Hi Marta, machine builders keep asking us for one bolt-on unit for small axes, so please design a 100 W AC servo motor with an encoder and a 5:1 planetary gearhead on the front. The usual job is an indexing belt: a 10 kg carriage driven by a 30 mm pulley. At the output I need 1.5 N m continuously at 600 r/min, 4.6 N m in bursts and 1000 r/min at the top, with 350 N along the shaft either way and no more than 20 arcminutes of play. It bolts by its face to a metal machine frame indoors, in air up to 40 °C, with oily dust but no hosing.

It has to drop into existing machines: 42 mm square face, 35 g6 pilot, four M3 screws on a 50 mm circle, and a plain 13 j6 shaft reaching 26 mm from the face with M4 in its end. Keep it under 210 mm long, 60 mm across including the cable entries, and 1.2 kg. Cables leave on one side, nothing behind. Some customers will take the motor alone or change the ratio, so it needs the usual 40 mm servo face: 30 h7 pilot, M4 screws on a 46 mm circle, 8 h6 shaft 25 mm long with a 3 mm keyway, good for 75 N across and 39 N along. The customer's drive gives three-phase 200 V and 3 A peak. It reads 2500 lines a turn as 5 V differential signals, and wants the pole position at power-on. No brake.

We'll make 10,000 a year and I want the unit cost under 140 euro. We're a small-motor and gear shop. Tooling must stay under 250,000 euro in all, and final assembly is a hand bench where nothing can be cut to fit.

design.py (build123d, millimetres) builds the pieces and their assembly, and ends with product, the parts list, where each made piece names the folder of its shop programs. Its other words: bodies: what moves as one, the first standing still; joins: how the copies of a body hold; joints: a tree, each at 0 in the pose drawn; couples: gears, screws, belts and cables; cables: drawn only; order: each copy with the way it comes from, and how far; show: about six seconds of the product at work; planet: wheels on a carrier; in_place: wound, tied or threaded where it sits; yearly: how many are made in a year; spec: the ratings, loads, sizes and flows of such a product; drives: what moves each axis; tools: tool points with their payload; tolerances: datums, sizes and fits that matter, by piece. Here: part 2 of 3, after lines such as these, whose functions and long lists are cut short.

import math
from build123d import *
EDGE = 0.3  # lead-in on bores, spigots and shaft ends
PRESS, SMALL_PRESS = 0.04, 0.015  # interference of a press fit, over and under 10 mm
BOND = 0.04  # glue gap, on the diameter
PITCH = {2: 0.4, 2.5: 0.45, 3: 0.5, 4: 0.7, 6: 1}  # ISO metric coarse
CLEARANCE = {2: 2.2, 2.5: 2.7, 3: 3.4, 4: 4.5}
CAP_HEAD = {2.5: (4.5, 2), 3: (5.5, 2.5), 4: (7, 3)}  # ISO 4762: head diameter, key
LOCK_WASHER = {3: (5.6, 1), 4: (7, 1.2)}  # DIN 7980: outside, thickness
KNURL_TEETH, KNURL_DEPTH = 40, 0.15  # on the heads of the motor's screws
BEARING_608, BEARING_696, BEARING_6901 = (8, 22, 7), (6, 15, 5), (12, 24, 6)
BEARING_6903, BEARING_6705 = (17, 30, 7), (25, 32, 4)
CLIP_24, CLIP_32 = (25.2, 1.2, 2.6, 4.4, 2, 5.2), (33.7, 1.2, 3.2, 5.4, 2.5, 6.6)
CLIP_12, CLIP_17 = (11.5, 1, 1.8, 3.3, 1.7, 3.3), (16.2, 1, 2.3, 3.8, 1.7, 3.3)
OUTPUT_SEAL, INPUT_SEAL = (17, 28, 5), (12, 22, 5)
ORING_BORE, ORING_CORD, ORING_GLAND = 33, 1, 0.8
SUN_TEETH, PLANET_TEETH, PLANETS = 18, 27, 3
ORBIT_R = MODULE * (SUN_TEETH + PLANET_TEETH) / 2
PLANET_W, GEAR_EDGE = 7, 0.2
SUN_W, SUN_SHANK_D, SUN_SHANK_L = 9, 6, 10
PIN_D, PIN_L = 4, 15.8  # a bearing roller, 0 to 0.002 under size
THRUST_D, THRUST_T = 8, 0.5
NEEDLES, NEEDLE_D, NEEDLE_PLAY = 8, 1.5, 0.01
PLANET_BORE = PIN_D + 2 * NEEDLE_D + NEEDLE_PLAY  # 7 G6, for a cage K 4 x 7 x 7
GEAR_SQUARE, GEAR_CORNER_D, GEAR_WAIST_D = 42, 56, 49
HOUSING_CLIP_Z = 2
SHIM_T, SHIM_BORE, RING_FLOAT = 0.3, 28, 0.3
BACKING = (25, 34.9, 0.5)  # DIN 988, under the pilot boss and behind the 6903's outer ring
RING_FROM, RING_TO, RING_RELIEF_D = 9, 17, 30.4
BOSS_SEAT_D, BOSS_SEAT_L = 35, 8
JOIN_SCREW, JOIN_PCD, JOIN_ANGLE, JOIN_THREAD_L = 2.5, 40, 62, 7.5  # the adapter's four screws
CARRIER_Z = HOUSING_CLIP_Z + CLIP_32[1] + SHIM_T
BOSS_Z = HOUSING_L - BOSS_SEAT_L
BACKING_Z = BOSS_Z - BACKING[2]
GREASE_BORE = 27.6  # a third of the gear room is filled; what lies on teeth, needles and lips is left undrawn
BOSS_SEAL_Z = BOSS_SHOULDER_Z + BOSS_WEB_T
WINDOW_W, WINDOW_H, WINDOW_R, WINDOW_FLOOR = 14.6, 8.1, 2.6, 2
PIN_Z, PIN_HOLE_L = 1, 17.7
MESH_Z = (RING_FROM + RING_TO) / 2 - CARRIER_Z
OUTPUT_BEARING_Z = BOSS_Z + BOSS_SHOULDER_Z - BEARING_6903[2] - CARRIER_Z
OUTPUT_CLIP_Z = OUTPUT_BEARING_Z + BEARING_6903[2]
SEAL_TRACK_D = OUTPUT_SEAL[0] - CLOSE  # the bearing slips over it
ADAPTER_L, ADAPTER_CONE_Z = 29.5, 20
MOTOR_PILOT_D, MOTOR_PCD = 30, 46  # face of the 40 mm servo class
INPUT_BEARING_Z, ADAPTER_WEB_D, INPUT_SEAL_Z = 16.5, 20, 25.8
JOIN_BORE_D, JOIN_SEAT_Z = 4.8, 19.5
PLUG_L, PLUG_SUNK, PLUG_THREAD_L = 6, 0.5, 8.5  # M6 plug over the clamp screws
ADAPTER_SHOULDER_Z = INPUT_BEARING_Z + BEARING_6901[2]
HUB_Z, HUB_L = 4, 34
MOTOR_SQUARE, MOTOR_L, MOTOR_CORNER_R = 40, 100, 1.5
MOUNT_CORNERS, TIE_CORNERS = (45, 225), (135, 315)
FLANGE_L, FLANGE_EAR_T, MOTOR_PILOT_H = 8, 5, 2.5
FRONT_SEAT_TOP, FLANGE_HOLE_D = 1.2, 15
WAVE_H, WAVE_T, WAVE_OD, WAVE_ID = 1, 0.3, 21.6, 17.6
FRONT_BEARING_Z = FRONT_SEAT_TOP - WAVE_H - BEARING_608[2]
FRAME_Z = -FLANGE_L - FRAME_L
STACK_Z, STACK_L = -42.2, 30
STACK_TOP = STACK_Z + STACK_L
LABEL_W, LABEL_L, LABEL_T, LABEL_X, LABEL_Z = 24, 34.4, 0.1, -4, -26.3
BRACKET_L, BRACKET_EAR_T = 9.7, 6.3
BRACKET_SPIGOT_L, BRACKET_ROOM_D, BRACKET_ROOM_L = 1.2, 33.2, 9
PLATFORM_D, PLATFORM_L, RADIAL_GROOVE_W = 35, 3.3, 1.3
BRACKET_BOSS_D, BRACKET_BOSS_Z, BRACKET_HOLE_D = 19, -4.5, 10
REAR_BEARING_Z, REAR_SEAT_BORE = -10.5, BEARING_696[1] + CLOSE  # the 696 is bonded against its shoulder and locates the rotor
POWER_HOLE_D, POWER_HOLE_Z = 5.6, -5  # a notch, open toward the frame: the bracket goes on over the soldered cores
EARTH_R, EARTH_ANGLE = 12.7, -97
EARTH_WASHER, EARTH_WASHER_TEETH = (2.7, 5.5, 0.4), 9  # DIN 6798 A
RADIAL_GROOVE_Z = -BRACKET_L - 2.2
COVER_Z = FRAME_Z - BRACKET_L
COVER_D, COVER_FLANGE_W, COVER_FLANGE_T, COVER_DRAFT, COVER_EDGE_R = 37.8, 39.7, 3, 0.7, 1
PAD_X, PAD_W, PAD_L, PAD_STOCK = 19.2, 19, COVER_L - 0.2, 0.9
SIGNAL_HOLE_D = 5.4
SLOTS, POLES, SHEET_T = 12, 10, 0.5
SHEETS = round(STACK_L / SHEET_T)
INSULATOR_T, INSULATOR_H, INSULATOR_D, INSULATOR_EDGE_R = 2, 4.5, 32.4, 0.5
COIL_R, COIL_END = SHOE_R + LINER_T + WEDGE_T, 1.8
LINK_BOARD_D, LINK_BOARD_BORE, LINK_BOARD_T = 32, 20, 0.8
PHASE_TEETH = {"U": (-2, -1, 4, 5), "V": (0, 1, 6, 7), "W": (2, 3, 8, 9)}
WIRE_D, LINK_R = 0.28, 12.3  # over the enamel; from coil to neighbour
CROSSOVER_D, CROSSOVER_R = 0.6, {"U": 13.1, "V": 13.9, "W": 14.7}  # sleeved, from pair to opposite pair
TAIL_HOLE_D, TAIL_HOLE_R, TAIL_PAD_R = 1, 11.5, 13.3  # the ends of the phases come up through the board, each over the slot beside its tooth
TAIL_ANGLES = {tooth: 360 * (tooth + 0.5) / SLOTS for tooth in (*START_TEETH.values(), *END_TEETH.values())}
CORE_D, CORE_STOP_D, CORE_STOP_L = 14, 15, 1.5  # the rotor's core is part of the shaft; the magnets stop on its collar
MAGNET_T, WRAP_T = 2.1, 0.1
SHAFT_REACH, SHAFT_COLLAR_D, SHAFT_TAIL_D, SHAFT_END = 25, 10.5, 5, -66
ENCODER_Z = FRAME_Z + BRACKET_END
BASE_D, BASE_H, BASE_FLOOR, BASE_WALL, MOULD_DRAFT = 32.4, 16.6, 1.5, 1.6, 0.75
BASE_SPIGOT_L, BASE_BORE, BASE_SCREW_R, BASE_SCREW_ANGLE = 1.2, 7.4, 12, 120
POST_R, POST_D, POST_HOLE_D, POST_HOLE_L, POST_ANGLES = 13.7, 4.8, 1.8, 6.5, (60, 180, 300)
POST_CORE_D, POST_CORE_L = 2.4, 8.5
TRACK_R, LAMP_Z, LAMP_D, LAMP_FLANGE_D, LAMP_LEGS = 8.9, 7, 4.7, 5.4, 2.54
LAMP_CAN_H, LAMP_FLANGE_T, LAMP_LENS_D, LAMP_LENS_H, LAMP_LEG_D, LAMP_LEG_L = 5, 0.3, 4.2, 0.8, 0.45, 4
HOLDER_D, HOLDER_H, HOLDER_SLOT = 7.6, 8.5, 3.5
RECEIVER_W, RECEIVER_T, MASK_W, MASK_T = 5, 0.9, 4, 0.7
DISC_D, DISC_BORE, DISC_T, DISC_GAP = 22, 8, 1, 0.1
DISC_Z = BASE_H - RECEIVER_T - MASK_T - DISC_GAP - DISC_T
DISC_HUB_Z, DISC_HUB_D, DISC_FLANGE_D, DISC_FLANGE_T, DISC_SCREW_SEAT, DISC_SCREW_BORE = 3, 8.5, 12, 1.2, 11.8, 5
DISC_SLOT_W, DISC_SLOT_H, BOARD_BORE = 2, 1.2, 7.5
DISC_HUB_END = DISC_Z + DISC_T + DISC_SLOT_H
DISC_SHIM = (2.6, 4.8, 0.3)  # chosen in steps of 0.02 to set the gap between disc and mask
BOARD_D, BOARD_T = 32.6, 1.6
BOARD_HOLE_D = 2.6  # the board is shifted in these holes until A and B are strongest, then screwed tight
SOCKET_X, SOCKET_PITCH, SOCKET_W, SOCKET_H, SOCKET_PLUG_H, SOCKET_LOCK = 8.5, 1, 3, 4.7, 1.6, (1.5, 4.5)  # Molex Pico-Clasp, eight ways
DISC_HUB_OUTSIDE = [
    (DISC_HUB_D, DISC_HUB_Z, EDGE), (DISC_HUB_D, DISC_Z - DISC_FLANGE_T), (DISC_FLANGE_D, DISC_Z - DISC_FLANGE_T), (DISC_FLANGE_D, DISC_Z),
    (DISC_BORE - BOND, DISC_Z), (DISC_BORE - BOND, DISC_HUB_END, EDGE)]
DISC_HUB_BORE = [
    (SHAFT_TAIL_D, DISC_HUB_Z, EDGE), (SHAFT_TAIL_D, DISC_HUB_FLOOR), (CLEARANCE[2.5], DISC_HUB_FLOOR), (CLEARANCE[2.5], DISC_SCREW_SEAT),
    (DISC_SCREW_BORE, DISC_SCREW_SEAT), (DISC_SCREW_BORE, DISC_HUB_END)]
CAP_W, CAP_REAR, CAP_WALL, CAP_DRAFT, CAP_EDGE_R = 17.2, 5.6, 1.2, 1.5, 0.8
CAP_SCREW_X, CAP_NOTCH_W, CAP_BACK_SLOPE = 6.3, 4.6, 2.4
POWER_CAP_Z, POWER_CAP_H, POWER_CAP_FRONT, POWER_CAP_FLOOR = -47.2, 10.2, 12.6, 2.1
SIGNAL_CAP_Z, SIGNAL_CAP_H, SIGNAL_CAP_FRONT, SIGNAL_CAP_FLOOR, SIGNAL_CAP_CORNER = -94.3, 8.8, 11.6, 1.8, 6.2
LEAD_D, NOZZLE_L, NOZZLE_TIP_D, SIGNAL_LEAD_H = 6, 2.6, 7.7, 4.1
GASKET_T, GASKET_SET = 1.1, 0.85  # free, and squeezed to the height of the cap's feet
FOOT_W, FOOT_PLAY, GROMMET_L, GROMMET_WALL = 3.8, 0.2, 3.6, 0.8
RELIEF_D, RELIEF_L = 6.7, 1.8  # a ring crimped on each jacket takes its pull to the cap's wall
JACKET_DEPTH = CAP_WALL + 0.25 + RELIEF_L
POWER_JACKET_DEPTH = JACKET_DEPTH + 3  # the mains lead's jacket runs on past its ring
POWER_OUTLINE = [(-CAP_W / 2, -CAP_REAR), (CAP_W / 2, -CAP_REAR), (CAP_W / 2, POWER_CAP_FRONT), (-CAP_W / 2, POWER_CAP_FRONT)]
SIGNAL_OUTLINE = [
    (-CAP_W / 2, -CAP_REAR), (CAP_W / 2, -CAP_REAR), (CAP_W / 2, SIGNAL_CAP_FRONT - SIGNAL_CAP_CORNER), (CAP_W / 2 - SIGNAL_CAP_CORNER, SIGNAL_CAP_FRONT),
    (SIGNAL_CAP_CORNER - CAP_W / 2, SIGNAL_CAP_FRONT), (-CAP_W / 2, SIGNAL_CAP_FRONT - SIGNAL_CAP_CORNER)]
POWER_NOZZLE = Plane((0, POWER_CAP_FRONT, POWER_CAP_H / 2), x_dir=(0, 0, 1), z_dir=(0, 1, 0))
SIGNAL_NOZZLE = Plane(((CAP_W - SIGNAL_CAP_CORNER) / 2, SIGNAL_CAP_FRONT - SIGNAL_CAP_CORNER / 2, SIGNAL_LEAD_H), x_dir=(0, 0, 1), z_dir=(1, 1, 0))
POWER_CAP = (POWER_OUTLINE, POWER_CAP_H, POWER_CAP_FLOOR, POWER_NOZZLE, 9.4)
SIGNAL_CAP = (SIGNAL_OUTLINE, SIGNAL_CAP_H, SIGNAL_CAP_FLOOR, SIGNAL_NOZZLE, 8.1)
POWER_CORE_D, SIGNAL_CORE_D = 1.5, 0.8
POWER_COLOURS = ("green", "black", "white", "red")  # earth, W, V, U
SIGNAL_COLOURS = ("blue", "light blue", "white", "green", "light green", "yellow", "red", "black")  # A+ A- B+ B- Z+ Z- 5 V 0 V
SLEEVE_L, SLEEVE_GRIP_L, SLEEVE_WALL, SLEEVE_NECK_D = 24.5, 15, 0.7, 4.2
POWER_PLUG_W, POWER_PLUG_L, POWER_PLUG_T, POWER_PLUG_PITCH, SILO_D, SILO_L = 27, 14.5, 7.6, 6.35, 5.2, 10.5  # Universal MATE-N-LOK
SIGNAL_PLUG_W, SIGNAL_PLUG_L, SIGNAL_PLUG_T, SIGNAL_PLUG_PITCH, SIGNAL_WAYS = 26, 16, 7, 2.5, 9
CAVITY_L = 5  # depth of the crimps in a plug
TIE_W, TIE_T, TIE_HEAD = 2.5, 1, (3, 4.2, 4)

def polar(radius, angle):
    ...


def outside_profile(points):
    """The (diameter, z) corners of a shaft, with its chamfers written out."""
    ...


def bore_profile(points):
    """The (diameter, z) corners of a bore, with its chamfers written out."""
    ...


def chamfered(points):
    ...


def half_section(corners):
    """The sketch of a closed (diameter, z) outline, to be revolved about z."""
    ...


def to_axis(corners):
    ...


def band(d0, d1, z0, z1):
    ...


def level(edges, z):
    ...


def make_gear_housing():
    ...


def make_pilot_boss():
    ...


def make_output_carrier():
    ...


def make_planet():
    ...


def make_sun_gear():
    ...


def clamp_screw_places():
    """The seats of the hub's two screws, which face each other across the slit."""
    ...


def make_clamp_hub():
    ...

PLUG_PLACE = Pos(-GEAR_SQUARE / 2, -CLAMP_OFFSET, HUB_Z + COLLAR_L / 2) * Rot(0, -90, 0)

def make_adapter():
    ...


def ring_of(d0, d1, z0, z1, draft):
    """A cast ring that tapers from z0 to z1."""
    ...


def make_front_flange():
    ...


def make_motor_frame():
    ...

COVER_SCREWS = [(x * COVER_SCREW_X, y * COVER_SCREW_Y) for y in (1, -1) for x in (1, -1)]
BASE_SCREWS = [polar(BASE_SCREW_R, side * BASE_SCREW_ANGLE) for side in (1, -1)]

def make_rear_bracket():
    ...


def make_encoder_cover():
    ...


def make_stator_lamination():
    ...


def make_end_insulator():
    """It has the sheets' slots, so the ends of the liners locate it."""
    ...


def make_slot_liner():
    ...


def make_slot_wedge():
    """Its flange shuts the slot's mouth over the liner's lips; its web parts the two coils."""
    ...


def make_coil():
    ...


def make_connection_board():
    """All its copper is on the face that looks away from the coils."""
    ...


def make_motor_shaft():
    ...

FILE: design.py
def make_magnet():
    """Ten of them close round the core with a line of glue between; they are magnetised once they are wrapped."""
    with BuildPart() as magnet:
        with BuildSketch() as arc:
            Circle(CORE_D / 2 + MAGNET_T)
            Circle((CORE_D + BOND) / 2, mode=Mode.SUBTRACT)
            Polygon((0, 0), polar(CORE_D, -180 / POLES), polar(CORE_D, 180 / POLES), align=None, mode=Mode.INTERSECT)
            with PolarLocations(0, 2, -180 / POLES, 2 * 360 / POLES):
                Rectangle(2 * CORE_D, BOND, mode=Mode.SUBTRACT)
        extrude(amount=STACK_L)
    return magnet.part


def tube(bore, outside, length):
    with BuildPart() as ring:
        revolve(band(bore, outside, 0, length), Axis.Z)
    return ring.part


def make_magnet_wrap():
    return tube(CORE_D + 2 * MAGNET_T, CORE_D + 2 * (MAGNET_T + WRAP_T), STACK_L)


# ================================================================ encoder
def make_encoder_base():
    with BuildPart() as base:
        revolve(ring_of(0, BASE_D, 0, BASE_FLOOR, MOULD_DRAFT), Axis.Z)
        revolve(ring_of(BASE_D - 2 * BASE_WALL, BASE_D, 0, BASE_H, MOULD_DRAFT), Axis.Z)
        revolve(to_axis(outside_profile([(BRACKET_HOLE_D - 0.1, -BASE_SPIGOT_L, EDGE), (BRACKET_HOLE_D - 0.1, 0)])), Axis.Z)
        with BuildSketch():
            with Locations(*[polar(POST_R, angle) for angle in POST_ANGLES]):
                Circle(POST_D / 2)
        extrude(amount=BASE_H, taper=MOULD_DRAFT)
        with BuildSketch():  # the lamp's holder, open outward for its wires
            with Locations((TRACK_R, 0)):
                Circle(HOLDER_D / 2)
            with Locations((TRACK_R + HOLDER_D / 2, 0)):
                SlotCenterToCenter(HOLDER_D, HOLDER_SLOT - 0.2, mode=Mode.SUBTRACT)
        extrude(amount=HOLDER_H, taper=MOULD_DRAFT)
        with Locations((TRACK_R, 0, HOLDER_H)):
            Hole((LAMP_FLANGE_D + 0.1) / 2, HOLDER_H - LAMP_Z)
        with Locations(*[(*polar(POST_R, angle), BASE_H) for angle in POST_ANGLES]):
            Hole(POST_HOLE_D / 2, POST_HOLE_L)
        with BuildSketch():  # the posts are cored from beneath
            with Locations(*[polar(POST_R, angle) for angle in POST_ANGLES]):
                Circle(POST_CORE_D / 2)
        extrude(amount=POST_CORE_L, taper=MOULD_DRAFT, mode=Mode.SUBTRACT)
        with Locations(*BASE_SCREWS):
            Hole(CLEARANCE[2] / 2, BASE_FLOOR)
        Hole(BASE_BORE / 2, BASE_FLOOR)
    return base.part


def make_disc_hub():
    with BuildPart() as hub:
        revolve(to_axis(outside_profile(DISC_HUB_OUTSIDE)), Axis.Z)
        revolve(to_axis(bore_profile(DISC_HUB_BORE)), Axis.Z, mode=Mode.SUBTRACT)
        with Locations((0, 0, DISC_HUB_END)):
            Box(DISC_FLANGE_D, DISC_SLOT_W, 2 * DISC_SLOT_H, mode=Mode.SUBTRACT)
    return hub.part


def make_encoder_board():
    with BuildPart() as board:
        with BuildSketch():
            Circle(BOARD_D / 2)
            Circle(BOARD_BORE / 2, mode=Mode.SUBTRACT)
            with Locations(*[polar(POST_R, angle) for angle in POST_ANGLES]):
                Circle(BOARD_HOLE_D / 2, mode=Mode.SUBTRACT)
        extrude(amount=BOARD_T)
    return board.part


def make_code_disc():
    return tube(DISC_BORE, DISC_D, DISC_T)


def tile(width, length, thickness):
    with BuildPart() as plate:
        Box(width, length, thickness, align=(Align.CENTER, Align.CENTER, Align.MIN))
    return plate.part


def make_receiver():
    return tile(RECEIVER_W, RECEIVER_W, RECEIVER_T)


def make_mask():
    return tile(MASK_W, MASK_W, MASK_T)


def make_lamp():
    with BuildPart() as lamp:
        with BuildSketch(Plane.XZ):
            with BuildLine():
                can = Polyline((0, LAMP_CAN_H + LAMP_LENS_H), (0, 0), (LAMP_FLANGE_D / 2, 0), (LAMP_FLANGE_D / 2, LAMP_FLANGE_T),
                               (LAMP_D / 2, LAMP_FLANGE_T), (LAMP_D / 2, LAMP_CAN_H), (LAMP_LENS_D / 2, LAMP_CAN_H))
                TangentArc(can @ 0, can @ 1, tangent=(1, 0))
            make_face()
        revolve(axis=Axis.Z)
        with GridLocations(LAMP_LEGS, 0, 2, 1):
            Cylinder(LAMP_LEG_D / 2, LAMP_LEG_L, align=(Align.CENTER, Align.CENTER, Align.MAX))
    return lamp.part


SOCKET_L = (len(SIGNAL_COLOURS) + 2) * SOCKET_PITCH


def make_board_socket():
    with BuildPart() as socket:
        Box(SOCKET_W, SOCKET_L, SOCKET_H, align=(Align.CENTER, Align.CENTER, Align.MIN))
        with Locations((SOCKET_W / 2, 0, 0)):  # the guard of the plug's lock
            Box(*SOCKET_LOCK, SOCKET_H, align=(Align.MIN, Align.CENTER, Align.MIN))
        with Locations((0.1, 0, 1)):
            Box(SOCKET_W - 1, SOCKET_L - 1, SOCKET_H, align=(Align.CENTER, Align.CENTER, Align.MIN), mode=Mode.SUBTRACT)
    return socket.part


def make_board_plug():
    with BuildPart() as plug:
        with Locations((0.1, 0, 1)):
            Box(SOCKET_W - 1, SOCKET_L - 1, SOCKET_H - 1, align=(Align.CENTER, Align.CENTER, Align.MIN))
        with Locations((0, 0, SOCKET_H)):
            Box(SOCKET_W, SOCKET_L, SOCKET_PLUG_H, align=(Align.CENTER, Align.CENTER, Align.MIN))
    return plug.part


# ================================================================ cable caps
def cap_outline(outline, inset=0):
    with BuildSketch() as foot:
        Polygon(*outline, align=None)
        if inset:
            offset(amount=-inset, kind=Kind.INTERSECTION)
    return foot.sketch


def cap_back(height, floor, inset=0):
    """What the rounded back takes off a cap, seen from the side."""
    rear = inset - CAP_REAR
    with BuildSketch(Plane.YZ) as back:
        with BuildLine():
            curve = SagittaArc((rear, floor), (rear + CAP_BACK_SLOPE, height), 0.3)
            Polyline(curve @ 1, (rear + CAP_BACK_SLOPE, height + 1), (rear - 1, height + 1), (rear - 1, floor), curve @ 0)
        make_face()
    return back.sketch


def screw_notches(z, width):
    """From each screw out through the side."""
    with BuildSketch(Plane.XY.offset(z)) as notches:
        with GridLocations(2 * CAP_SCREW_X + CAP_W, 0, 2, 1):
            SlotCenterToCenter(CAP_W, width)
    return notches.sketch


def cap_room(outline, height, floor, *_):
    """The hollow under a cap, with the holes of its screws."""
    boss_w = CAP_NOTCH_W + 2 * CAP_WALL
    with BuildSketch() as plan:
        add(cap_outline(outline, CAP_WALL))
        add(screw_notches(0, boss_w), mode=Mode.SUBTRACT)
        with GridLocations(2 * CAP_SCREW_X + CAP_W - boss_w, 0, 2, 1):
            Rectangle(CAP_W, CAP_REAR, align=(Align.CENTER, Align.MAX), mode=Mode.SUBTRACT)
    with BuildPart() as room:
        extrude(plan.sketch, amount=height - CAP_WALL, taper=CAP_DRAFT)
        extrude(cap_back(height, floor, CAP_WALL), amount=CAP_W, both=True, mode=Mode.SUBTRACT)
        with Locations((0, 0, -GASKET_SET)), GridLocations(2 * CAP_SCREW_X, 0, 2, 1):
            Cylinder(CLEARANCE[2] / 2, GASKET_SET + floor, align=(Align.CENTER, Align.CENTER, Align.MIN))
    return room.part


def cap_skin(outline, height, floor, nozzle, root_d):
    """A cap's outside, solid."""
    with BuildPart() as skin:
        extrude(cap_outline(outline), amount=height, taper=CAP_DRAFT)
        fillet(skin.edges().filter_by(lambda edge: edge.center().Z > 1 and edge.center().Y > CAP_WALL - CAP_REAR), CAP_EDGE_R)
        extrude(cap_back(height, floor), amount=CAP_W, both=True, mode=Mode.SUBTRACT)
        extrude(screw_notches(floor, CAP_NOTCH_W), amount=height, taper=-CAP_DRAFT, mode=Mode.SUBTRACT)
        with BuildSketch():  # the screws clamp through these feet, not through the gasket
            add(screw_notches(0, FOOT_W))
            Rectangle(CAP_W, CAP_W, mode=Mode.INTERSECT)
        extrude(amount=-GASKET_SET)
        with Locations(nozzle.offset(-CAP_EDGE_R)):
            Cone(root_d / 2, NOZZLE_TIP_D / 2, NOZZLE_L + CAP_EDGE_R, align=(Align.CENTER, Align.CENTER, Align.MIN))
    return skin.part


def lead_bore(nozzle):
    with BuildPart() as bore:
        with Locations(nozzle.offset(-CAP_WALL - 1)):
            Cone(LEAD_D / 2, LEAD_D / 2 + 0.05, NOZZLE_L + CAP_WALL + 1, align=(Align.CENTER, Align.CENTER, Align.MIN))
    return bore.part


def cable_cap(sizes):
    with BuildPart() as cap:
        add(cap_skin(*sizes))
        add(cap_room(*sizes), mode=Mode.SUBTRACT)
        add(lead_bore(sizes[3]), mode=Mode.SUBTRACT)
    return cap.part


def make_power_cap():
    return cable_cap(POWER_CAP)


def make_encoder_cap():
    return cable_cap(SIGNAL_CAP)


def cap_gasket(outline, hole_y, hole_d):
    """A flat gasket whose collar lines the hole for the cores."""
    with BuildPart() as gasket:
        with BuildSketch() as flat:
            add(cap_outline(outline))
            fillet(flat.vertices(), CAP_EDGE_R)
            add(screw_notches(0, FOOT_W + 2 * FOOT_PLAY), mode=Mode.SUBTRACT)
        extrude(amount=GASKET_T)
        with Locations((0, hole_y)):
            Cylinder(hole_d / 2, GROMMET_L, align=(Align.CENTER, Align.CENTER, Align.MAX))
            Hole(hole_d / 2 - GROMMET_WALL)
    return gasket.part


def make_power_gasket():
    return cap_gasket(POWER_OUTLINE, FRAME_Z + POWER_HOLE_Z - POWER_CAP_Z, POWER_HOLE_D)


def make_encoder_gasket():
    return cap_gasket(SIGNAL_OUTLINE, 0, SIGNAL_HOLE_D)


# ================================================================ bought parts
def ball_track(bore, outside):
    """Diameters of a bearing's ball circle and of its balls."""
    return (bore + outside) / 2, 0.29 * (outside - bore)


def bearing_inner(bore, outside, width):
    land, (circle, ball) = bore + 0.32 * (outside - bore), ball_track(bore, outside)
    with BuildPart() as ring:
        revolve(half_section(chamfered([(land, 0), (bore, 0, 0.2), (bore, width, 0.2), (land, width)])), Axis.Z)
        with Locations((0, 0, width / 2)):
            Torus(circle / 2, ball / 2 + 0.01, mode=Mode.SUBTRACT)
    return ring.part


def bearing_outer(bore, outside, width):
    """The outer ring with its shields; the row of balls is one ring."""
    land, rim, (circle, ball) = bore + 0.32 * (outside - bore) + 0.1, outside - 0.32 * (outside - bore), ball_track(bore, outside)
    with BuildPart() as ring:
        revolve(half_section(chamfered([(rim, 0), (outside, 0, 0.2), (outside, width, 0.2), (rim, width)])), Axis.Z)
        for z in (EDGE, width - EDGE - 0.2):
            revolve(band(land, rim, z, z + 0.2), Axis.Z)
        with Locations((0, 0, width / 2)):
            Torus(circle / 2, ball / 2)
    return ring.part


def make_needle_cage():
    middle = (PLANET_BORE + PIN_D) / 4
    with BuildPart() as cage:
        revolve(band(2 * middle - NEEDLE_D / 2, 2 * middle + NEEDLE_D / 2, 0.1, PLANET_W - 0.1), Axis.Z)
        with Locations((0, 0, PLANET_W / 2)), PolarLocations(middle, NEEDLES):
            Cylinder(NEEDLE_D / 2, PLANET_W - 1.6)
    return cage.part


def make_planet_pin():
    with BuildPart() as pin:
        revolve(to_axis(outside_profile([(PIN_D, 0, EDGE), (PIN_D, PIN_L, EDGE)])), Axis.Z)
    return pin.part


def lip_seal(shaft, outside, width):
    """Air side on z = 0, garter spring toward +z."""
    room = outside - shaft
    case = [(0.93, 0), (1, 0.1), (1, 0.9), (0.93, 1), (0.76, 1), (0.72, 0.95), (0.72, 0.28)]
    lip = [(0.3, 0.28), (0.25, 0.42), (0.3, 0.56), (0.3, 0.76), (0.36, 0.8), (0.36, 0.88), (0.3, 0.95), (0.23, 0.95), (0, 0.72), (0.2, 0.28), (0.22, 0)]
    with BuildPart() as seal:
        revolve(half_section([(shaft + a * room, b * width) for a, b in case] + [(shaft + 2 * a * width, b * width) for a, b in lip]), Axis.Z)
        with Locations((0, 0, 0.66 * width)):
            Torus(shaft / 2 + 0.34 * width, 0.07 * width)
    return seal.part


def bore_circlip(groove, thickness, back, lug, hole, gap):
    outer = groove / 2
    reach, across = outer - lug + hole, gap / 2 + hole
    turn = math.asin(across / reach)
    with BuildPart() as ring:
        with BuildSketch() as flat:
            Circle(outer + back)
            with Locations((0, -0.2 * back)):
                Circle(outer - 0.8 * back, mode=Mode.SUBTRACT)
            with Locations(Rot(0, 0, math.degrees(turn))), Locations((-gap / 4, -outer)):
                Rectangle(2 * hole + gap / 2, 2 * lug)
            mirror(about=Plane.YZ)
            Circle(outer, mode=Mode.INTERSECT)
            Rectangle(gap, 2 * outer, align=(Align.CENTER, Align.MAX), mode=Mode.SUBTRACT)
            fillet(flat.vertices(), 0.2 * back)
            with Locations(*[(side * across, -reach * math.cos(turn)) for side in (-1, 1)]):
                Circle(hole / 2, mode=Mode.SUBTRACT)
        extrude(amount=thickness)
    return ring.part


def shaft_circlip(groove, thickness, back, lug, hole, gap):
    inner, across = groove / 2, gap / 2 + hole
    with BuildPart() as ring:
        with BuildSketch() as flat:
            with Locations((0, 0.2 * back)):
                Circle(inner + 0.8 * back)
            with Locations((-across, -0.6 * inner), (across, -0.6 * inner)):
                Rectangle(2 * hole, inner + lug, align=(Align.CENTER, Align.MAX))
            Circle(inner + lug, mode=Mode.INTERSECT)
            Circle(inner, mode=Mode.SUBTRACT)
            Rectangle(gap, inner + 2 * lug, align=(Align.CENTER, Align.MAX), mode=Mode.SUBTRACT)
            fillet(flat.vertices(), 0.15 * back)
            down = math.sqrt((inner + lug - hole) ** 2 - across**2)
            with Locations((-across, -down), (across, -down)):
                Circle(hole / 2, mode=Mode.SUBTRACT)
        extrude(amount=thickness)
    return ring.part


def make_wave_washer():
    wave = (WAVE_H - WAVE_T) / 2
    rims = [Edge.make_spline([(*polar(d / 2, a), wave + wave * math.cos(math.radians(3 * a))) for a in range(0, 360, 10)], periodic=True) for d in (WAVE_ID, WAVE_OD)]
    with BuildPart() as washer:
        extrude(Face.make_surface_from_curves(*rims), amount=WAVE_T, dir=(0, 0, 1))
    return washer.part


def make_o_ring():
    with BuildPart() as ring:
        Torus((ORING_BORE + ORING_CORD) / 2, ORING_CORD / 2)
    return ring.part


def cap_screw(size, length):
    head, key = CAP_HEAD[size]
    with BuildPart() as screw:
        revolve(to_axis(outside_profile([(size, -length, 0.12 * size), (size, 0), (head, 0), (head, size, 0.1 * size)])), Axis.Z)
        with BuildSketch(Plane.XY.offset(size)):
            RegularPolygon(key / 2, 6, major_radius=False)
        extrude(amount=-0.55 * size, mode=Mode.SUBTRACT)
    return screw.part


def knurled_screw(size, length):
    with BuildPart() as screw:
        add(cap_screw(size, length))
        with BuildSketch(Plane.XY.offset(0.15 * size)):
            with PolarLocations(CAP_HEAD[size][0] / 2, KNURL_TEETH):
                RegularPolygon(KNURL_DEPTH, 4)
        extrude(amount=size, mode=Mode.SUBTRACT)
    return screw.part


def pan_screw(size, length, head, height):
    with BuildPart() as screw:
        revolve(to_axis(outside_profile([(size, -length, 0.12 * size), (size, 0), (head, 0), (head, height)])), Axis.Z)
        fillet(level(screw.edges(), height), 0.55 * height)
        with Locations((0, 0, height)), PolarLocations(0, 2, 0, 180):
            Box(0.55 * head, 0.12 * head, 1.2 * height, mode=Mode.SUBTRACT)
    return screw.part


def make_access_plug():
    with BuildPart() as plug:
        revolve(to_axis(outside_profile([(6, -PLUG_L, 0.6), (6, 0)])), Axis.Z)
        with BuildSketch():
            RegularPolygon(3 / 2, 6, major_radius=False)
        extrude(amount=-0.4 * PLUG_L, mode=Mode.SUBTRACT)
    return plug.part


def lock_washer(size):
    outside, thickness = LOCK_WASHER[size]
    with BuildPart() as washer:
        revolve(band(size + 0.1, outside, 0, thickness), Axis.Z)
        with Locations(Location((outside / 2, 0, thickness / 2), (30, 0, 0))):
            Box(outside / 2, 0.25, 4 * thickness, mode=Mode.SUBTRACT)
    return washer.part


def make_earth_washer():
    with BuildPart() as washer:
        add(tube(*EARTH_WASHER))
        with PolarLocations(EARTH_WASHER[1] / 2, EARTH_WASHER_TEETH):
            Box(1.2, 0.3, 2, mode=Mode.SUBTRACT)
    return washer.part


TERMINAL_T, TERMINAL_L, TERMINAL_BARREL_D = 0.5, 6.5, 2.2


def make_earth_terminal():
    with BuildPart() as terminal:
        with BuildSketch():
            Circle(2.5)
            Rectangle(TERMINAL_L, TERMINAL_BARREL_D - 0.4, align=(Align.MIN, Align.CENTER))
            Circle(CLEARANCE[2.5] / 2, mode=Mode.SUBTRACT)
        extrude(amount=TERMINAL_T)
        with BuildSketch(Plane.YZ.offset(TERMINAL_L)):
            with Locations((0, TERMINAL_BARREL_D / 2 + 0.1)):
                Circle(TERMINAL_BARREL_D / 2)
                Circle(POWER_CORE_D / 2, mode=Mode.SUBTRACT)
        extrude(amount=-3)
    return terminal.part


def make_grease():
    return tube(GREASE_BORE, RING_RELIEF_D, BACKING_Z - RING_TO)


def make_label():
    return tile(LABEL_W, LABEL_L, LABEL_T)


def make_sleeve():
    grip, neck = SLEEVE_GRIP_L, SLEEVE_GRIP_L + 2.5
    wall = 2 * SLEEVE_WALL
    with BuildPart() as sleeve:
        revolve(half_section([
            (LEAD_D, 0), (LEAD_D + wall, 0), (LEAD_D + wall, grip - 6), (LEAD_D + wall + 0.8, grip - 2), (LEAD_D + wall + 0.5, grip),
            (SLEEVE_NECK_D + wall + 0.5, neck), (SLEEVE_NECK_D + wall, SLEEVE_L), (SLEEVE_NECK_D, SLEEVE_L), (SLEEVE_NECK_D, neck), (LEAD_D, grip)]), Axis.Z)
    return sleeve.part


def make_cable_tie():
    with BuildPart() as tie:
        with BuildSketch():
            SlotCenterToCenter(LEAD_D, LEAD_D + 2 * TIE_T)
            SlotCenterToCenter(LEAD_D, LEAD_D, mode=Mode.SUBTRACT)
        extrude(amount=TIE_W / 2, both=True)
        with Locations((-LEAD_D - TIE_HEAD[0] / 2 - 0.2, 0, 0)):
            head = Box(*TIE_HEAD, mode=Mode.PRIVATE)
        add(head.fillet(0.5, head.edges()))
    return tie.part


def make_power_plug():
    """Wires come in at z = 0; four silos and two latches point along +z."""
    width, length, thick = POWER_PLUG_W, POWER_PLUG_L, POWER_PLUG_T
    ways = len(POWER_COLOURS)
    with BuildPart() as plug:
        with BuildSketch():
            RectangleRounded(width, thick, 0.8)
        extrude(amount=length)
        with BuildSketch():  # ears for a strain relief
            RectangleRounded(0.55 * width, thick + 5, 0.6)
            with GridLocations(0, thick + 1.4, 1, 2):
                Rectangle(0.25 * width, 1.2, mode=Mode.SUBTRACT)
        extrude(amount=1.8)
        with BuildSketch(Plane.XY.offset(length)):
            with GridLocations(POWER_PLUG_PITCH, 0, ways, 1):
                Circle(SILO_D / 2)
                Circle(SILO_D / 2 - 0.8, mode=Mode.SUBTRACT)
        extrude(amount=SILO_L)
        with BuildSketch(Plane.XZ):  # the latches rock on a web
            side = width / 2
            Polygon((side - 1, length - 2), (side + 2, length - 2), (side + 2, 4), (side + 3.4, 4), (side + 3.4, length + 8),
                    (side + 1, length + 8), (side + 1, length + 6.5), (side + 2, length + 6), (side + 2, length), (side - 1, length), align=None)
            mirror(about=Plane.YZ)
        extrude(amount=thick / 2 - 0.4, both=True)
        with GridLocations(POWER_PLUG_PITCH, 0, ways, 1):
            Hole(SILO_D / 2 - 0.6, CAVITY_L)
    return plug.part

def make_encoder_plug():
    """Wires come in at z = 0; the contacts' lances show in windows on top."""
    width, length, thick = SIGNAL_PLUG_W, SIGNAL_PLUG_L, SIGNAL_PLUG_T
    with BuildPart() as plug:
        with BuildSketch():
            RectangleRounded(width, thick, 0.5)
        extrude(amount=length)
        with Locations((0, thick / 2, 0)):
            Box(width, 1, 2 * CAVITY_L - 1, mode=Mode.SUBTRACT)
        with GridLocations(SIGNAL_PLUG_PITCH, 0, SIGNAL_WAYS, 1):
            Box(1.8, 2.6, 2 * CAVITY_L, mode=Mode.SUBTRACT)
            with Locations((0, thick / 2, length - 4)):
                Box(0.9, 3, 3, mode=Mode.SUBTRACT)
            with Locations((0, 0, length)):
                Box(1.2, 1.2, 6, mode=Mode.SUBTRACT)
    return plug.part


# ================================================================ places
UNIT = Plane((0, 0, GEAR_SQUARE / 2), x_dir=(-1, 0, 0), z_dir=(0, 1, 0)).location
FLIP = Rot(180, 0, 0)
FORWARD, REARWARD, UP, CABLE_SIDE, PLUG_SIDE = (0, 1, 0), (0, -1, 0), (0, 0, 1), (-1, 0, 0), (1, 0, 0)


def at(z, x=0, y=0):
    return UNIT * Pos(x, y, z)


def around(place, count, start=0):
    return [place * Rot(0, 0, start + 360 * k / count) for k in range(count)]


def on_cable_side(x, z):
    return UNIT * Plane((x, 0, z), x_dir=(0, 1, 0), z_dir=(1, 0, 0)).location


HOUSING = at(ADAPTER_L)
BOSS = HOUSING * Pos(0, 0, BOSS_Z)
CARRIER = HOUSING * Pos(0, 0, CARRIER_Z)
PLANET_AXES = [place * Pos(ORBIT_R, 0, 0) for place in around(CARRIER, PLANETS)]
HUB = at(HUB_Z)
STACK_MIDDLE = at(STACK_Z + STACK_L / 2)
BRACKET = at(FRAME_Z)
COVER = at(COVER_Z) * FLIP
ENCODER = at(ENCODER_Z) * FLIP
BOARD = ENCODER * Pos(0, 0, BASE_H)
SOCKET = BOARD * Pos(SOCKET_X, 0, BOARD_T)
LAMP = ENCODER * Pos(TRACK_R, 0, LAMP_Z) * Rot(0, 0, 90)
LINK_BOARD = at(STACK_Z - INSULATOR_H) * FLIP
EARTH = BRACKET * Pos(*polar(EARTH_R, EARTH_ANGLE), EARTH_WASHER[2] - BRACKET_ROOM_L) * Rot(0, 0, EARTH_ANGLE - 104)
POWER_SEAT = on_cable_side(MOTOR_SQUARE / 2, POWER_CAP_Z)
SIGNAL_SEAT = on_cable_side(PAD_X, SIGNAL_CAP_Z)
POWER_CAP_PLACE, SIGNAL_CAP_PLACE = (seat * Pos(0, 0, GASKET_SET) for seat in (POWER_SEAT, SIGNAL_SEAT))
POWER_MOUTH, SIGNAL_MOUTH = POWER_CAP_PLACE * POWER_NOZZLE.location, SIGNAL_CAP_PLACE * SIGNAL_NOZZLE.location

TIE = Plane((-27.6, 69, 6.4), x_dir=(0.8, -0.4, 0.4), z_dir=(0.4, 0.8, 0)).location
POWER_SLEEVE = Plane((46.2, 6.6, 19), z_dir=(0.19, -0.97, 0.16)).location
SIGNAL_SLEEVE = Plane((38.7, 52, 11), z_dir=(0.46, -0.89, 0)).location
POWER_PLUG = Location((48.4, -41, 16.4), (105, -19, -21))
SIGNAL_PLUG = Location((45, 16, SIGNAL_PLUG_T / 2), (90, -58, 0))
POWER_LEAD_WAY = [(-28.4, -5, 18), (-32.5, 12, 14), (-35.2, 32, 9), (-35.6, 52, 5.4)]
POWER_LEAD_LOOP = [(-19.5, 82.5, 3.3), (-4.7, 87.9, 3), (9, 85.8, 3), (21.3, 76.3, 3), (31, 60, 3.6), (38, 43.6, 7.5), (42.5, 25.8, 14.5)]
SIGNAL_LEAD_WAY = [(-23.4, -61, 37.5), (-22.9, -44, 38), (-24.6, -28.6, 36.5), (-27.3, -15.6, 33.5), (-30.4, 2.3, 28), (-32.3, 20.3, 21.5), (-32.3, 38.8, 14.5), (-30, 56, 8.5)]
SIGNAL_LEAD_LOOP = [(-16.5, 77, 5.8), (-6.3, 81.3, 6.8), (5.4, 81.7, 8.8), (15.8, 78.2, 10), (26.7, 69, 10.7)]

# Where the cores end inside: the pads of U, V and W on the connection board, and of the lamp on the encoder board
PHASE_PAD_R = 12.8  # midway between the bracket's boss and its wall
PHASE_ANGLES = {"red": -34, "white": 0, "black": 34}
LAMP_PAD_X = 13.4
LAMP_WIRE_D = 0.6
POWER_BUNDLE = {"green": (1, 1), "black": (-1, 1), "white": (-1, -1), "red": (1, -1)}  # two by two
# The earth core goes the long way round the bracket's boss, so that its screw is driven with the bracket held 40 off
EARTH_LOOP_R, EARTH_LOOP_Z, EARTH_LOOP = 13, -7.2, (50, 95, 140, 185)
POWER_BEND_R = 5.4
# Over the board's plug the encoder's cores lie in a loop, so that the cover comes off far enough to unplug them
SERVICE_LOOP = [(-17, 13, (-1, 0, 0)), (-21.5, 8.5, (0, 0, -1)), (-17, 4, (1, 0, 0)), (-4, 4, (1, 0, 0))]


def spot(place, x=0, y=0, z=0, way=(0, 0, 1)):
    """A point of a cable and its direction there, both given in the frame of a place."""
    point = (place * Pos(x, y, z)).position
    return point, ((place * Pos(Vector(x, y, z) + Vector(way))).position - point).normalized()


def cable(d, finish, *stops):
    """A cable through spots, and through bare points at which it runs on toward its neighbours."""
    points = [Vector(stop[0]) if len(stop) == 2 else Vector(stop) for stop in stops]
    ways = [stop[1] if len(stop) == 2 else ((points[k + 1] - points[k]).normalized() + (points[k] - points[k - 1]).normalized()).normalized() for k, stop in enumerate(stops)]
    return {"d": d, "finish": finish, "through": [["frame", tuple(point), tuple(way)] for point, way in zip(points, ways)]}


def leads():
    out = [
        cable(LEAD_D, "black rubber", spot(POWER_MOUTH, z=-POWER_JACKET_DEPTH), spot(POWER_MOUTH, z=NOZZLE_L), *POWER_LEAD_WAY, spot(TIE, -LEAD_D / 2), *POWER_LEAD_LOOP,
              spot(POWER_SLEEVE), spot(POWER_SLEEVE, z=SLEEVE_GRIP_L)),
        cable(LEAD_D, "black rubber", spot(SIGNAL_MOUTH, z=-JACKET_DEPTH), spot(SIGNAL_MOUTH, z=NOZZLE_L), *SIGNAL_LEAD_WAY, spot(TIE, LEAD_D / 2), *SIGNAL_LEAD_LOOP,
              spot(SIGNAL_SLEEVE), spot(SIGNAL_SLEEVE, z=SLEEVE_GRIP_L))]
    for k, colour in enumerate(POWER_COLOURS):
        core, way = polar(1.1, 90 * k), (k - 1.5) * POWER_PLUG_PITCH
        out.append(cable(POWER_CORE_D, f"{colour} plastic", spot(POWER_SLEEVE, *core, SLEEVE_GRIP_L), spot(POWER_SLEEVE, *core, SLEEVE_L),
                         spot(POWER_PLUG, way), spot(POWER_PLUG, way, z=CAVITY_L)))
    for k, colour in enumerate(SIGNAL_COLOURS):
        core, way = polar(1.3, 45 * k), (k - SIGNAL_WAYS // 2) * SIGNAL_PLUG_PITCH
        out.append(cable(SIGNAL_CORE_D, f"{colour} plastic", spot(SIGNAL_SLEEVE, *core, SLEEVE_GRIP_L), spot(SIGNAL_SLEEVE, *core, SLEEVE_L),
                         spot(SIGNAL_PLUG, way), spot(SIGNAL_PLUG, way, z=CAVITY_L)))
    return out


def motor_wires():
    """The power lead's cores, from the end of its jacket in the cap to their pads and the earth terminal."""
    hole_y, height, half = FRAME_Z + POWER_HOLE_Z - POWER_CAP_Z, POWER_CAP_H / 2, POWER_CORE_D / 2 + 0.02
    out = []
    for colour, (across, layer) in POWER_BUNDLE.items():
        x, lift = across * half, layer * half
        if colour in PHASE_ANGLES:
            pad_x, pad_y = polar(PHASE_PAD_R, PHASE_ANGLES[colour])
            ends = [spot(LINK_BOARD, pad_x, pad_y, LINK_BOARD_T + POWER_CORE_D / 2, (-1, pad_y / 3, 0))]
        else:
            ends = [spot(BRACKET, *polar(EARTH_LOOP_R, angle), EARTH_LOOP_Z, (*polar(1, angle + 90), 0)) for angle in EARTH_LOOP]
            ends.append(spot(EARTH, TERMINAL_L, 0, TERMINAL_BARREL_D / 2 + 0.1, (-1, 0, 0)))
        out.append(cable(
            POWER_CORE_D, f"{colour} plastic",
            spot(POWER_CAP_PLACE, x, POWER_CAP_FRONT - POWER_JACKET_DEPTH, height + lift, (0, -1, 0)),
            spot(POWER_CAP_PLACE, x, hole_y + POWER_BEND_R, height + lift, (0, -1, 0)),
            spot(POWER_CAP_PLACE, x, hole_y - lift, height - POWER_BEND_R, (0, 0, -1)),
            spot(POWER_SEAT, x, hole_y - lift, 1 - GROMMET_L, (0, 0, -1)), *ends))
    return out


def winding_wires():
    """The wire from coil to coil, under the connection board, and from the ends of each phase up to its pads."""
    coil_top = INSULATOR_T + COIL_END - INSULATOR_H

    def on_coil(d, radius, tooth):
        return spot(LINK_BOARD, *polar(radius, 360 * tooth / SLOTS), coil_top + d / 2, (*polar(1, 360 * tooth / SLOTS + 90), 0))

    out = []
    for phase, (first, second, third, last) in PHASE_TEETH.items():
        for start, end in ((first, second), (third, last)):
            out.append(cable(WIRE_D, "copper", on_coil(WIRE_D, LINK_R, start), on_coil(WIRE_D, LINK_R, end)))
        out.append(cable(CROSSOVER_D, "yellow plastic", *[on_coil(CROSSOVER_D, CROSSOVER_R[phase], tooth) for tooth in range(second, third + 1)]))
    for tooth, angle in TAIL_ANGLES.items():
        out.append(cable(WIRE_D, "copper", on_coil(WIRE_D, TAIL_HOLE_R, tooth), spot(LINK_BOARD, *polar(TAIL_HOLE_R, angle), LINK_BOARD_T),
                         spot(LINK_BOARD, *polar(TAIL_PAD_R, angle), LINK_BOARD_T + WIRE_D / 2, (0, 0, -1))))
    return out


def encoder_wires():
    """The encoder lead's cores, from the end of its jacket to the board's plug, and the lamp's two wires."""
    mouth = SIGNAL_CAP_PLACE * Plane(SIGNAL_NOZZLE.offset(-JACKET_DEPTH).origin, x_dir=(1, -1, 0), z_dir=(-1, -1, 0)).location
    turn = SIGNAL_CAP_PLACE * Plane((1, 3.2, 3.7), x_dir=(0.8, -0.45, 0), z_dir=(-0.45, -0.8, -0.4)).location
    wall, top = SIGNAL_SEAT * FLIP, SOCKET_H + SOCKET_PLUG_H
    out = []
    for k, colour in enumerate(SIGNAL_COLOURS):
        core = ((1.5 - k // 2) * SIGNAL_CORE_D, (k % 2 - 0.5) * SIGNAL_CORE_D)
        y = (k - (len(SIGNAL_COLOURS) - 1) / 2) * SOCKET_PITCH
        loop = [spot(SOCKET, x, y, top + z, way) for x, z, way in SERVICE_LOOP]
        out.append(cable(SIGNAL_CORE_D, f"{colour} plastic", spot(mouth, *core), spot(turn, *core), spot(wall, *core), spot(wall, *core, GROMMET_L + 1),
                         *loop, spot(SOCKET, 0, y, top, (0, 0, -1))))
    for side, colour in ((1, "red"), (-1, "black")):
        y = side * LAMP_LEGS / 2
        out.append(cable(LAMP_WIRE_D, f"{colour} plastic", spot(ENCODER, TRACK_R + 0.25, 0.9 * y, LAMP_Z - 3.5, (1, 0, 0)),
                         spot(ENCODER, LAMP_PAD_X, y, LAMP_Z), spot(BOARD, LAMP_PAD_X, y)))
    return out


if __name__ == "__main__":
    stator_sheet, coil, liner, wedge, magnet = make_stator_lamination(), make_coil(), make_slot_liner(), make_slot_wedge(), make_magnet()
    planet, cage, pin, thrust_washer = make_planet(), make_needle_cage(), make_planet_pin(), tube(PIN_D + 0.05, THRUST_D, THRUST_T)
    insulator, o_ring, sleeve = make_end_insulator(), make_o_ring(), make_sleeve()
    small_screw, base_screw, board_screw = pan_screw(2, 8, 3.5, 1.3), pan_screw(2, 5, 4, 1.6), pan_screw(2.2, 6.5, 4.2, 1.8)
    short_screw, relief_ring = pan_screw(2, 6, 3.5, 1.3), tube(LEAD_D, RELIEF_D, RELIEF_L)
    planet_z = MESH_Z - PLANET_W / 2
    mount_seats = [at(-FLANGE_EAR_T, *polar(MOTOR_PCD / 2, angle)) * FLIP for angle in MOUNT_CORNERS]
    tie_seats = [at(FRAME_Z - BRACKET_EAR_T, *polar(MOTOR_PCD / 2, angle)) * FLIP for angle in TIE_CORNERS]
    cap_seats = [place * Pos(side * CAP_SCREW_X, 0, floor) for place, floor in ((POWER_CAP_PLACE, POWER_CAP_FLOOR), (SIGNAL_CAP_PLACE, SIGNAL_CAP_FLOOR)) for side in (1, -1)]
    assembly = Compound(children=[
        HOUSING * make_gear_housing(),  # Gear housing-1
        BOSS * make_pilot_boss(),  # Pilot boss-1
        BOSS * Pos(0, 0, BOSS_SEAL_Z + OUTPUT_SEAL[2]) * FLIP * lip_seal(SEAL_TRACK_D, *OUTPUT_SEAL[1:]),  # Output seal-1
        CARRIER * make_output_carrier(),  # Output carrier-1
        CARRIER * Pos(0, 0, OUTPUT_BEARING_Z) * bearing_outer(*BEARING_6903),  # Output bearing outer ring-1
        CARRIER * Pos(0, 0, OUTPUT_BEARING_Z) * bearing_inner(*BEARING_6903),  # Output bearing inner ring-1
        CARRIER * Pos(0, 0, OUTPUT_CLIP_Z) * shaft_circlip(*CLIP_17),  # Output circlip-1
        HOUSING * Pos(0, 0, BACKING_Z) * tube(*BACKING),  # Backing ring-1
        HOUSING * Pos(0, 0, RING_TO) * make_grease(),  # Grease-1
        CARRIER * bearing_outer(*BEARING_6705),  # Carrier bearing outer ring-1
        CARRIER * bearing_inner(*BEARING_6705),  # Carrier bearing inner ring-1
        CARRIER * Pos(0, 0, -SHIM_T) * tube(SHIM_BORE, BEARING_6705[1] - 0.1, SHIM_T),  # Shim-1
        HOUSING * Pos(0, 0, HOUSING_CLIP_Z) * bore_circlip(*CLIP_32),  # Housing circlip-1
        *[place * Pos(0, 0, planet_z) * planet for place in PLANET_AXES],  # Planet
        *[place * Pos(0, 0, planet_z) * cage for place in PLANET_AXES],  # Needle cage
        *[place * Pos(0, 0, PIN_Z) * pin for place in PLANET_AXES],  # Planet pin
        *[place * Pos(0, 0, z) * thrust_washer for place in PLANET_AXES for z in (MESH_Z - WINDOW_H / 2, MESH_Z + WINDOW_H / 2 - THRUST_T)],  # Thrust washer
        HUB * Pos(0, 0, HUB_L) * make_sun_gear(),  # Sun gear-1
        HUB * make_clamp_hub(),  # Clamp hub-1
        *[HUB * place * cap_screw(3, 10) for place in clamp_screw_places()],  # Clamp screw
        at(0) * make_adapter(),  # Adapter-1
        at(INPUT_BEARING_Z) * bearing_outer(*BEARING_6901),  # Input bearing outer ring-1
        at(INPUT_BEARING_Z) * bearing_inner(*BEARING_6901),  # Input bearing inner ring-1
        at(INPUT_BEARING_Z - CLIP_24[1]) * bore_circlip(*CLIP_24),  # Adapter circlip-1
        at(ADAPTER_SHOULDER_Z) * shaft_circlip(*CLIP_12),  # Hub circlip-1
        at(INPUT_SEAL_Z) * lip_seal(*INPUT_SEAL),  # Input seal-1
        at(ADAPTER_L - ORING_GLAND / 2) * o_ring,  # O-ring-1
        *[place * Pos(JOIN_PCD / 2, 0, JOIN_SEAT_Z) * FLIP * cap_screw(JOIN_SCREW, 16) for place in around(UNIT, 4, JOIN_ANGLE)],  # Adapter screw
        UNIT * PLUG_PLACE * Pos(0, 0, -PLUG_SUNK) * make_access_plug(),  # Access plug-1
        *[place * lock_washer(4) for place in mount_seats],  # Motor screw washer
        *[place * Pos(0, 0, LOCK_WASHER[4][1]) * knurled_screw(4, 16) for place in mount_seats],  # Motor screw
        at(0) * make_front_flange(),  # Front flange-1
        at(FRONT_BEARING_Z) * bearing_outer(*BEARING_608),  # Front bearing outer ring-1
        at(FRONT_BEARING_Z) * bearing_inner(*BEARING_608),  # Front bearing inner ring-1
        at(FRONT_SEAT_TOP - WAVE_H) * make_wave_washer(),  # Wave washer-1
        at(FRAME_Z) * make_motor_frame(),  # Motor frame-1
        at(LABEL_Z, LABEL_X, MOTOR_SQUARE / 2) * Rot(-90, 0, 0) * make_label(),  # Label-1
        *[at(STACK_Z + k * SHEET_T) * stator_sheet for k in range(SHEETS)],  # Stator lamination
        *[place * insulator for place in (at(STACK_TOP), at(STACK_Z) * FLIP)],  # End insulator
        *[place * liner for place in around(STACK_MIDDLE, SLOTS, 180 / SLOTS)],  # Slot liner
        *[place * wedge for place in around(STACK_MIDDLE, SLOTS, 180 / SLOTS)],  # Slot wedge
        *[place * coil for place in around(STACK_MIDDLE, SLOTS)],  # Coil
        LINK_BOARD * make_connection_board(),  # Connection board-1
        at(0) * make_motor_shaft(),  # Motor shaft-1
        *[place * magnet for place in around(at(STACK_Z), POLES)],  # Magnet
        at(STACK_Z) * make_magnet_wrap(),  # Magnet wrap-1
        BRACKET * make_rear_bracket(),  # Rear bracket-1
        BRACKET * Pos(0, 0, REAR_BEARING_Z) * bearing_outer(*BEARING_696),  # Rear bearing outer ring-1
        BRACKET * Pos(0, 0, REAR_BEARING_Z) * bearing_inner(*BEARING_696),  # Rear bearing inner ring-1
        EARTH * Pos(0, 0, -EARTH_WASHER[2]) * make_earth_washer(),  # Earth washer-1
        EARTH * make_earth_terminal(),  # Earth terminal-1
        EARTH * Pos(0, 0, TERMINAL_T) * pan_screw(2.5, 4, 5, 2.1),  # Earth screw-1
        *[place * lock_washer(3) for place in tie_seats],  # Tie screw washer
        *[place * Pos(0, 0, LOCK_WASHER[3][1]) * cap_screw(3, 50) for place in tie_seats],  # Tie screw
        ENCODER * make_encoder_base(),  # Encoder base-1
        *[ENCODER * Pos(x, y, BASE_FLOOR) * base_screw for x, y in BASE_SCREWS],  # Base screw
        LAMP * make_lamp(),  # Lamp-1
        at(SHAFT_END) * FLIP * tube(*DISC_SHIM),  # Disc shim-1
        ENCODER * make_disc_hub(),  # Disc hub-1
        ENCODER * Pos(0, 0, DISC_Z) * make_code_disc(),  # Code disc-1
        ENCODER * Pos(0, 0, DISC_SCREW_SEAT) * cap_screw(2.5, 8),  # Disc screw-1
        BOARD * make_encoder_board(),  # Encoder board-1
        BOARD * Pos(TRACK_R, 0, -RECEIVER_T) * make_receiver(),  # Receiver-1
        BOARD * Pos(TRACK_R, 0, -RECEIVER_T - MASK_T) * make_mask(),  # Mask-1
        SOCKET * make_board_socket(),  # Board socket-1
        SOCKET * make_board_plug(),  # Board plug-1
        *[BOARD * Pos(*polar(POST_R, angle), BOARD_T) * board_screw for angle in POST_ANGLES],  # Board screw
        BRACKET * Pos(0, 0, RADIAL_GROOVE_Z + RADIAL_GROOVE_W / 2) * o_ring,  # O-ring-2
        COVER * make_encoder_cover(),  # Encoder cover-1
        *[COVER * Pos(x, y, COVER_FLANGE_T) * small_screw for x, y in COVER_SCREWS],  # Cover screw
        POWER_SEAT * make_power_gasket(),  # Power gasket-1
        POWER_CAP_PLACE * make_power_cap(),  # Power cap-1
        SIGNAL_SEAT * make_encoder_gasket(),  # Encoder gasket-1
        SIGNAL_CAP_PLACE * make_encoder_cap(),  # Encoder cap-1
        *[place * Pos(0, 0, -JACKET_DEPTH) * relief_ring for place in (POWER_MOUTH, SIGNAL_MOUTH)],  # Strain relief ring
        *[place * short_screw for place in cap_seats],  # Cap screw
        TIE * make_cable_tie(),  # Cable tie-1
        *[place * sleeve for place in (POWER_SLEEVE, SIGNAL_SLEEVE)],  # Sleeve
        POWER_PLUG * make_power_plug(),  # Power plug-1
        SIGNAL_PLUG * make_encoder_plug(),  # Encoder plug-1
    ])


def copies(name, count):
    return [f"{name}-{k + 1}" for k in range(count)]


def made(folder, material, finish):
    return {"folder": folder, "material": material, "finish": finish}


def bought(name, material, finish, grams, **more):
    return {"bought": name, "material": material, "finish": finish, "grams": grams, **more}


def patched_screw(length, grams):
    thread = {"male": True, "d": 2, "pitch": PITCH[2], "from": [0, 0, 0], "to": [0, 0, -length]}
    return bought(f"pan head screw JIS B 1111 M2x{length}, cross recess, with locking and sealing patch", "steel", "nickel", grams, threads=[thread])


def bearing(name, number):
    return {f"{name} bearing {ring} ring": {"bought": f"BEARING {number}"} for ring in ("outer", "inner")}


def put(names, way, travel):
    return {"put": [names] if isinstance(names, str) else names, "from": way, "travel": travel}


def rings(name):
    return [f"{name} bearing outer ring-1", f"{name} bearing inner ring-1"]


def hinge(name, on, place):
    return {"name": name, "type": "hinge", "on": on, "moves": name, "at": tuple(place.position), "axis": FORWARD}


STATOR_SHEETS = copies("Stator lamination", SHEETS)
ON_BOSS_SEAT, ON_SUN_SHANK = [(BOSS_SEAT_D + PRESS) / 2, 0, BOSS_SEAT_L / 2], [(SUN_SHANK_D + SMALL_PRESS) / 2, 0, -SUN_SHANK_L / 2]
# The winding gives 0.34 N m an ampere with warm magnets and 0.95 N m at 3 A, and has 17 ohms between leads.
# The rating holds with the gearhead's face on a metal machine frame; the drive's overload model keeps the winding within class F.
MOTOR_RATED, MOTOR_PEAK, MOTOR_TOP_RPM, EFFICIENCY = 0.318, 0.95, 5000, 0.96

product = {
    "name": "AC servo motor 100 W with encoder and 5:1 planetary gearhead",
    "yearly": 10000,
    "pieces": {
        "Gear housing": made("gear_housing", "alloy steel 42CrMo4", "#a39689 nickel"),
        "Pilot boss": made("pilot_boss", "stainless steel 303", "polished steel"),
        "Output carrier": made("output_carrier", "alloy steel 42CrMo4", "ground steel"),
        "Planet": made("planet", "case-hardening steel 16MnCr5", "steel"),
        "Sun gear": made("sun_gear", "case-hardening steel 16MnCr5", "steel"),
        "Clamp hub": made("clamp_hub", "alloy steel 42CrMo4", "blackened steel"),
        "Adapter": made("adapter", "aluminium 6061-T6", "#141213 anodised"),
        "Front flange": made("front_flange", "aluminium A380", "aluminium"),
        "Motor frame": made("motor_frame", "aluminium 6063-T6", "#141213 anodised"),
        "Stator lamination": made("stator_lamination", "electrical steel M400-50A", "steel"),
        "End insulator": made("end_insulator", "PBT-GF30 V0", "#e6dfc8 plastic"),
        "Connection board": made("connection_board", "FR4", "green"),
        "Motor shaft": made("motor_shaft", "steel C45", "ground steel"),
        "Rear bracket": made("rear_bracket", "aluminium A380", "aluminium"),
        "Encoder base": made("encoder_base", "PBT-GF30", "black plastic"),
        "Disc hub": made("disc_hub", "aluminium 6061-T6", "aluminium"),
        "Encoder board": made("encoder_board", "FR4", "green"),
        "Encoder cover": made("encoder_cover", "aluminium A380", "#9a9c9e aluminium"),
        "Power cap": made("power_cap", "PA6-GF30 V0", "black plastic"),
        "Encoder cap": made("encoder_cap", "PA6-GF30 V0", "black plastic"),
        "Power gasket": made("power_gasket", "rubber NBR", "black rubber"),
        "Encoder gasket": made("encoder_gasket", "rubber NBR", "black rubber"),
        **bearing("Input", 6901), **bearing("Front", 608), **bearing("Rear", 696),
        **bearing("Output", 6903),  # of normal clearance, which on its tight journal leaves the shaft about 0.05 of end play
        "Carrier bearing outer ring": bought("thin section ball bearing 6705, 25 x 32 x 4", "bearing steel", "ground steel", 4.5),
        "Carrier bearing inner ring": bought("thin section ball bearing 6705, 25 x 32 x 4", "bearing steel", "ground steel", 2.5),
        "Needle cage": bought("needle roller and cage assembly K 4 x 7 x 7", "bearing steel", "bright steel", 0.6),
        "Planet pin": bought("needle roller NRB 4 x 15.8, grade G2, DIN 5402-3", "hardened steel, 60 HRC", "ground steel", 1.55),
        "Thrust washer": bought("shim ring 4 x 8 x 0.5, steel, DIN 988", "spring steel", "bright steel", 0.15),
        "Shim": bought("precision shim ring 28 x 32 x 0.3, steel", "spring steel", "bright steel", 0.4),
        "Backing ring": bought("shim ring 25 x 35 x 0.5, steel, DIN 988", "spring steel", "bright steel", 1.8),
        "Grease": bought("synthetic gear grease, NLGI 0, -40 to 150 C, one fill", "grease", "#d9b25a plastic", 1.3),
        "Output seal": bought("rotary shaft seal 17 x 28 x 5, type A, nbr", "rubber", "black rubber", 3.9),
        "Input seal": bought("rotary shaft seal 12 x 22 x 5, type A, fkm", "rubber", "brown rubber", 3),
        "Housing circlip": bought("bore circlip DIN 472 32 x 1.2, groove 33.7 x 1.3", "spring steel", "blackened spring steel", 2.3),
        "Adapter circlip": bought("bore circlip DIN 472 24 x 1.2, groove 25.2 x 1.3", "spring steel", "blackened spring steel", 1.4),
        "Output circlip": bought("shaft circlip DIN 471 17 x 1, groove 16.2 x 1.1", "spring steel", "blackened spring steel", 0.8),
        "Hub circlip": bought("shaft circlip DIN 471 12 x 1, groove 11.5 x 1.1", "spring steel", "blackened spring steel", 0.5),
        "Disc shim": bought("precision shim ring 2.6 x 4.8 x 0.3, steel", "spring steel", "bright steel", 0.03),
        "Wave washer": bought("wave spring washer for bearing 608, 21.6 x 17.6 x 0.3, free height 1.8, 50 N at 1", "spring steel", "bright steel", 0.3, flexible=True),
        "O-ring": {"bought": "ORING 33x1"},
        "Clamp screw": {"bought": "ISO4762 M3x10", "finish": "blackened steel"},
        "Adapter screw": {"bought": "ISO4762 M2.5x16", "finish": "blackened steel"},
        "Access plug": {"bought": "ISO4026 M6x6", "finish": "blackened steel"},
        "Motor screw": {"bought": "ISO4762 M4x16", "finish": "blackened steel"},
        "Motor screw washer": bought("spring lock washer M4, DIN 7980, square section, 4.1 x 7 x 1.2", "spring steel", "blackened steel", 0.19),
        "Tie screw": {"bought": "ISO4762 M3x50", "finish": "nickel"},
        "Tie screw washer": bought("spring lock washer M3, DIN 7980, square section, 3.1 x 5.6 x 1", "spring steel", "nickel", 0.1),
        "Earth washer": bought("serrated lock washer M2.5, DIN 6798 A, 2.7 x 5.5 x 0.4", "spring steel", "zinc steel", 0.05),
        "Earth screw": {"bought": "ISO7045 M2.5x4"},
        "Base screw": {"bought": "ISO7045 M2x5"},
        "Disc screw": {"bought": "ISO4762 M2.5x8"},
        "Board screw": {"bought": "TAPPING 2.2x6.5"},
        "Cover screw": patched_screw(8, 0.25),
        "Cap screw": patched_screw(6, 0.2),
        "Strain relief ring": bought("crimp ring for 6 mm cable, 6.7 x 1.8, brass", "brass", "brass", 0.1),
        "Slot liner": bought("aramid paper slot liner 0.2, class F", "aramid paper", "#e8dcb0 paper", 0.12),
        "Slot wedge": bought("slot wedge of T section, glass polyester, class F, cut to length", "glass fibre", "#b5482e plastic", 0.3),
        "Coil": bought("enamelled copper wire 0.25, class F, wound to a stator coil of 78 turns", "copper", "copper", 2.7),
        "Magnet": bought("neodymium arc magnet N45SH, 18.2 x 14 x 30", "neodymium", "nickel", 2.4),
        "Magnet wrap": bought("glass banding tape 0.1, cured", "glass fibre", "#c9b070 plastic", 0.3),
        "Earth terminal": bought("bare ring terminal 0.5 mm2, M2.5", "copper", "tin", 0.13),
        "Lamp": bought("encoder LED, 850 nm point source with collimating lens, beam within 1.5 deg, TO-18, 50 mA, to 125 C", "glass", "clear", 0.3),
        "Code disc": bought("encoder code disc 22 x 8 x 1, chrome on glass, 2500 lines with index and U V W tracks", "glass", "clear", 0.8),
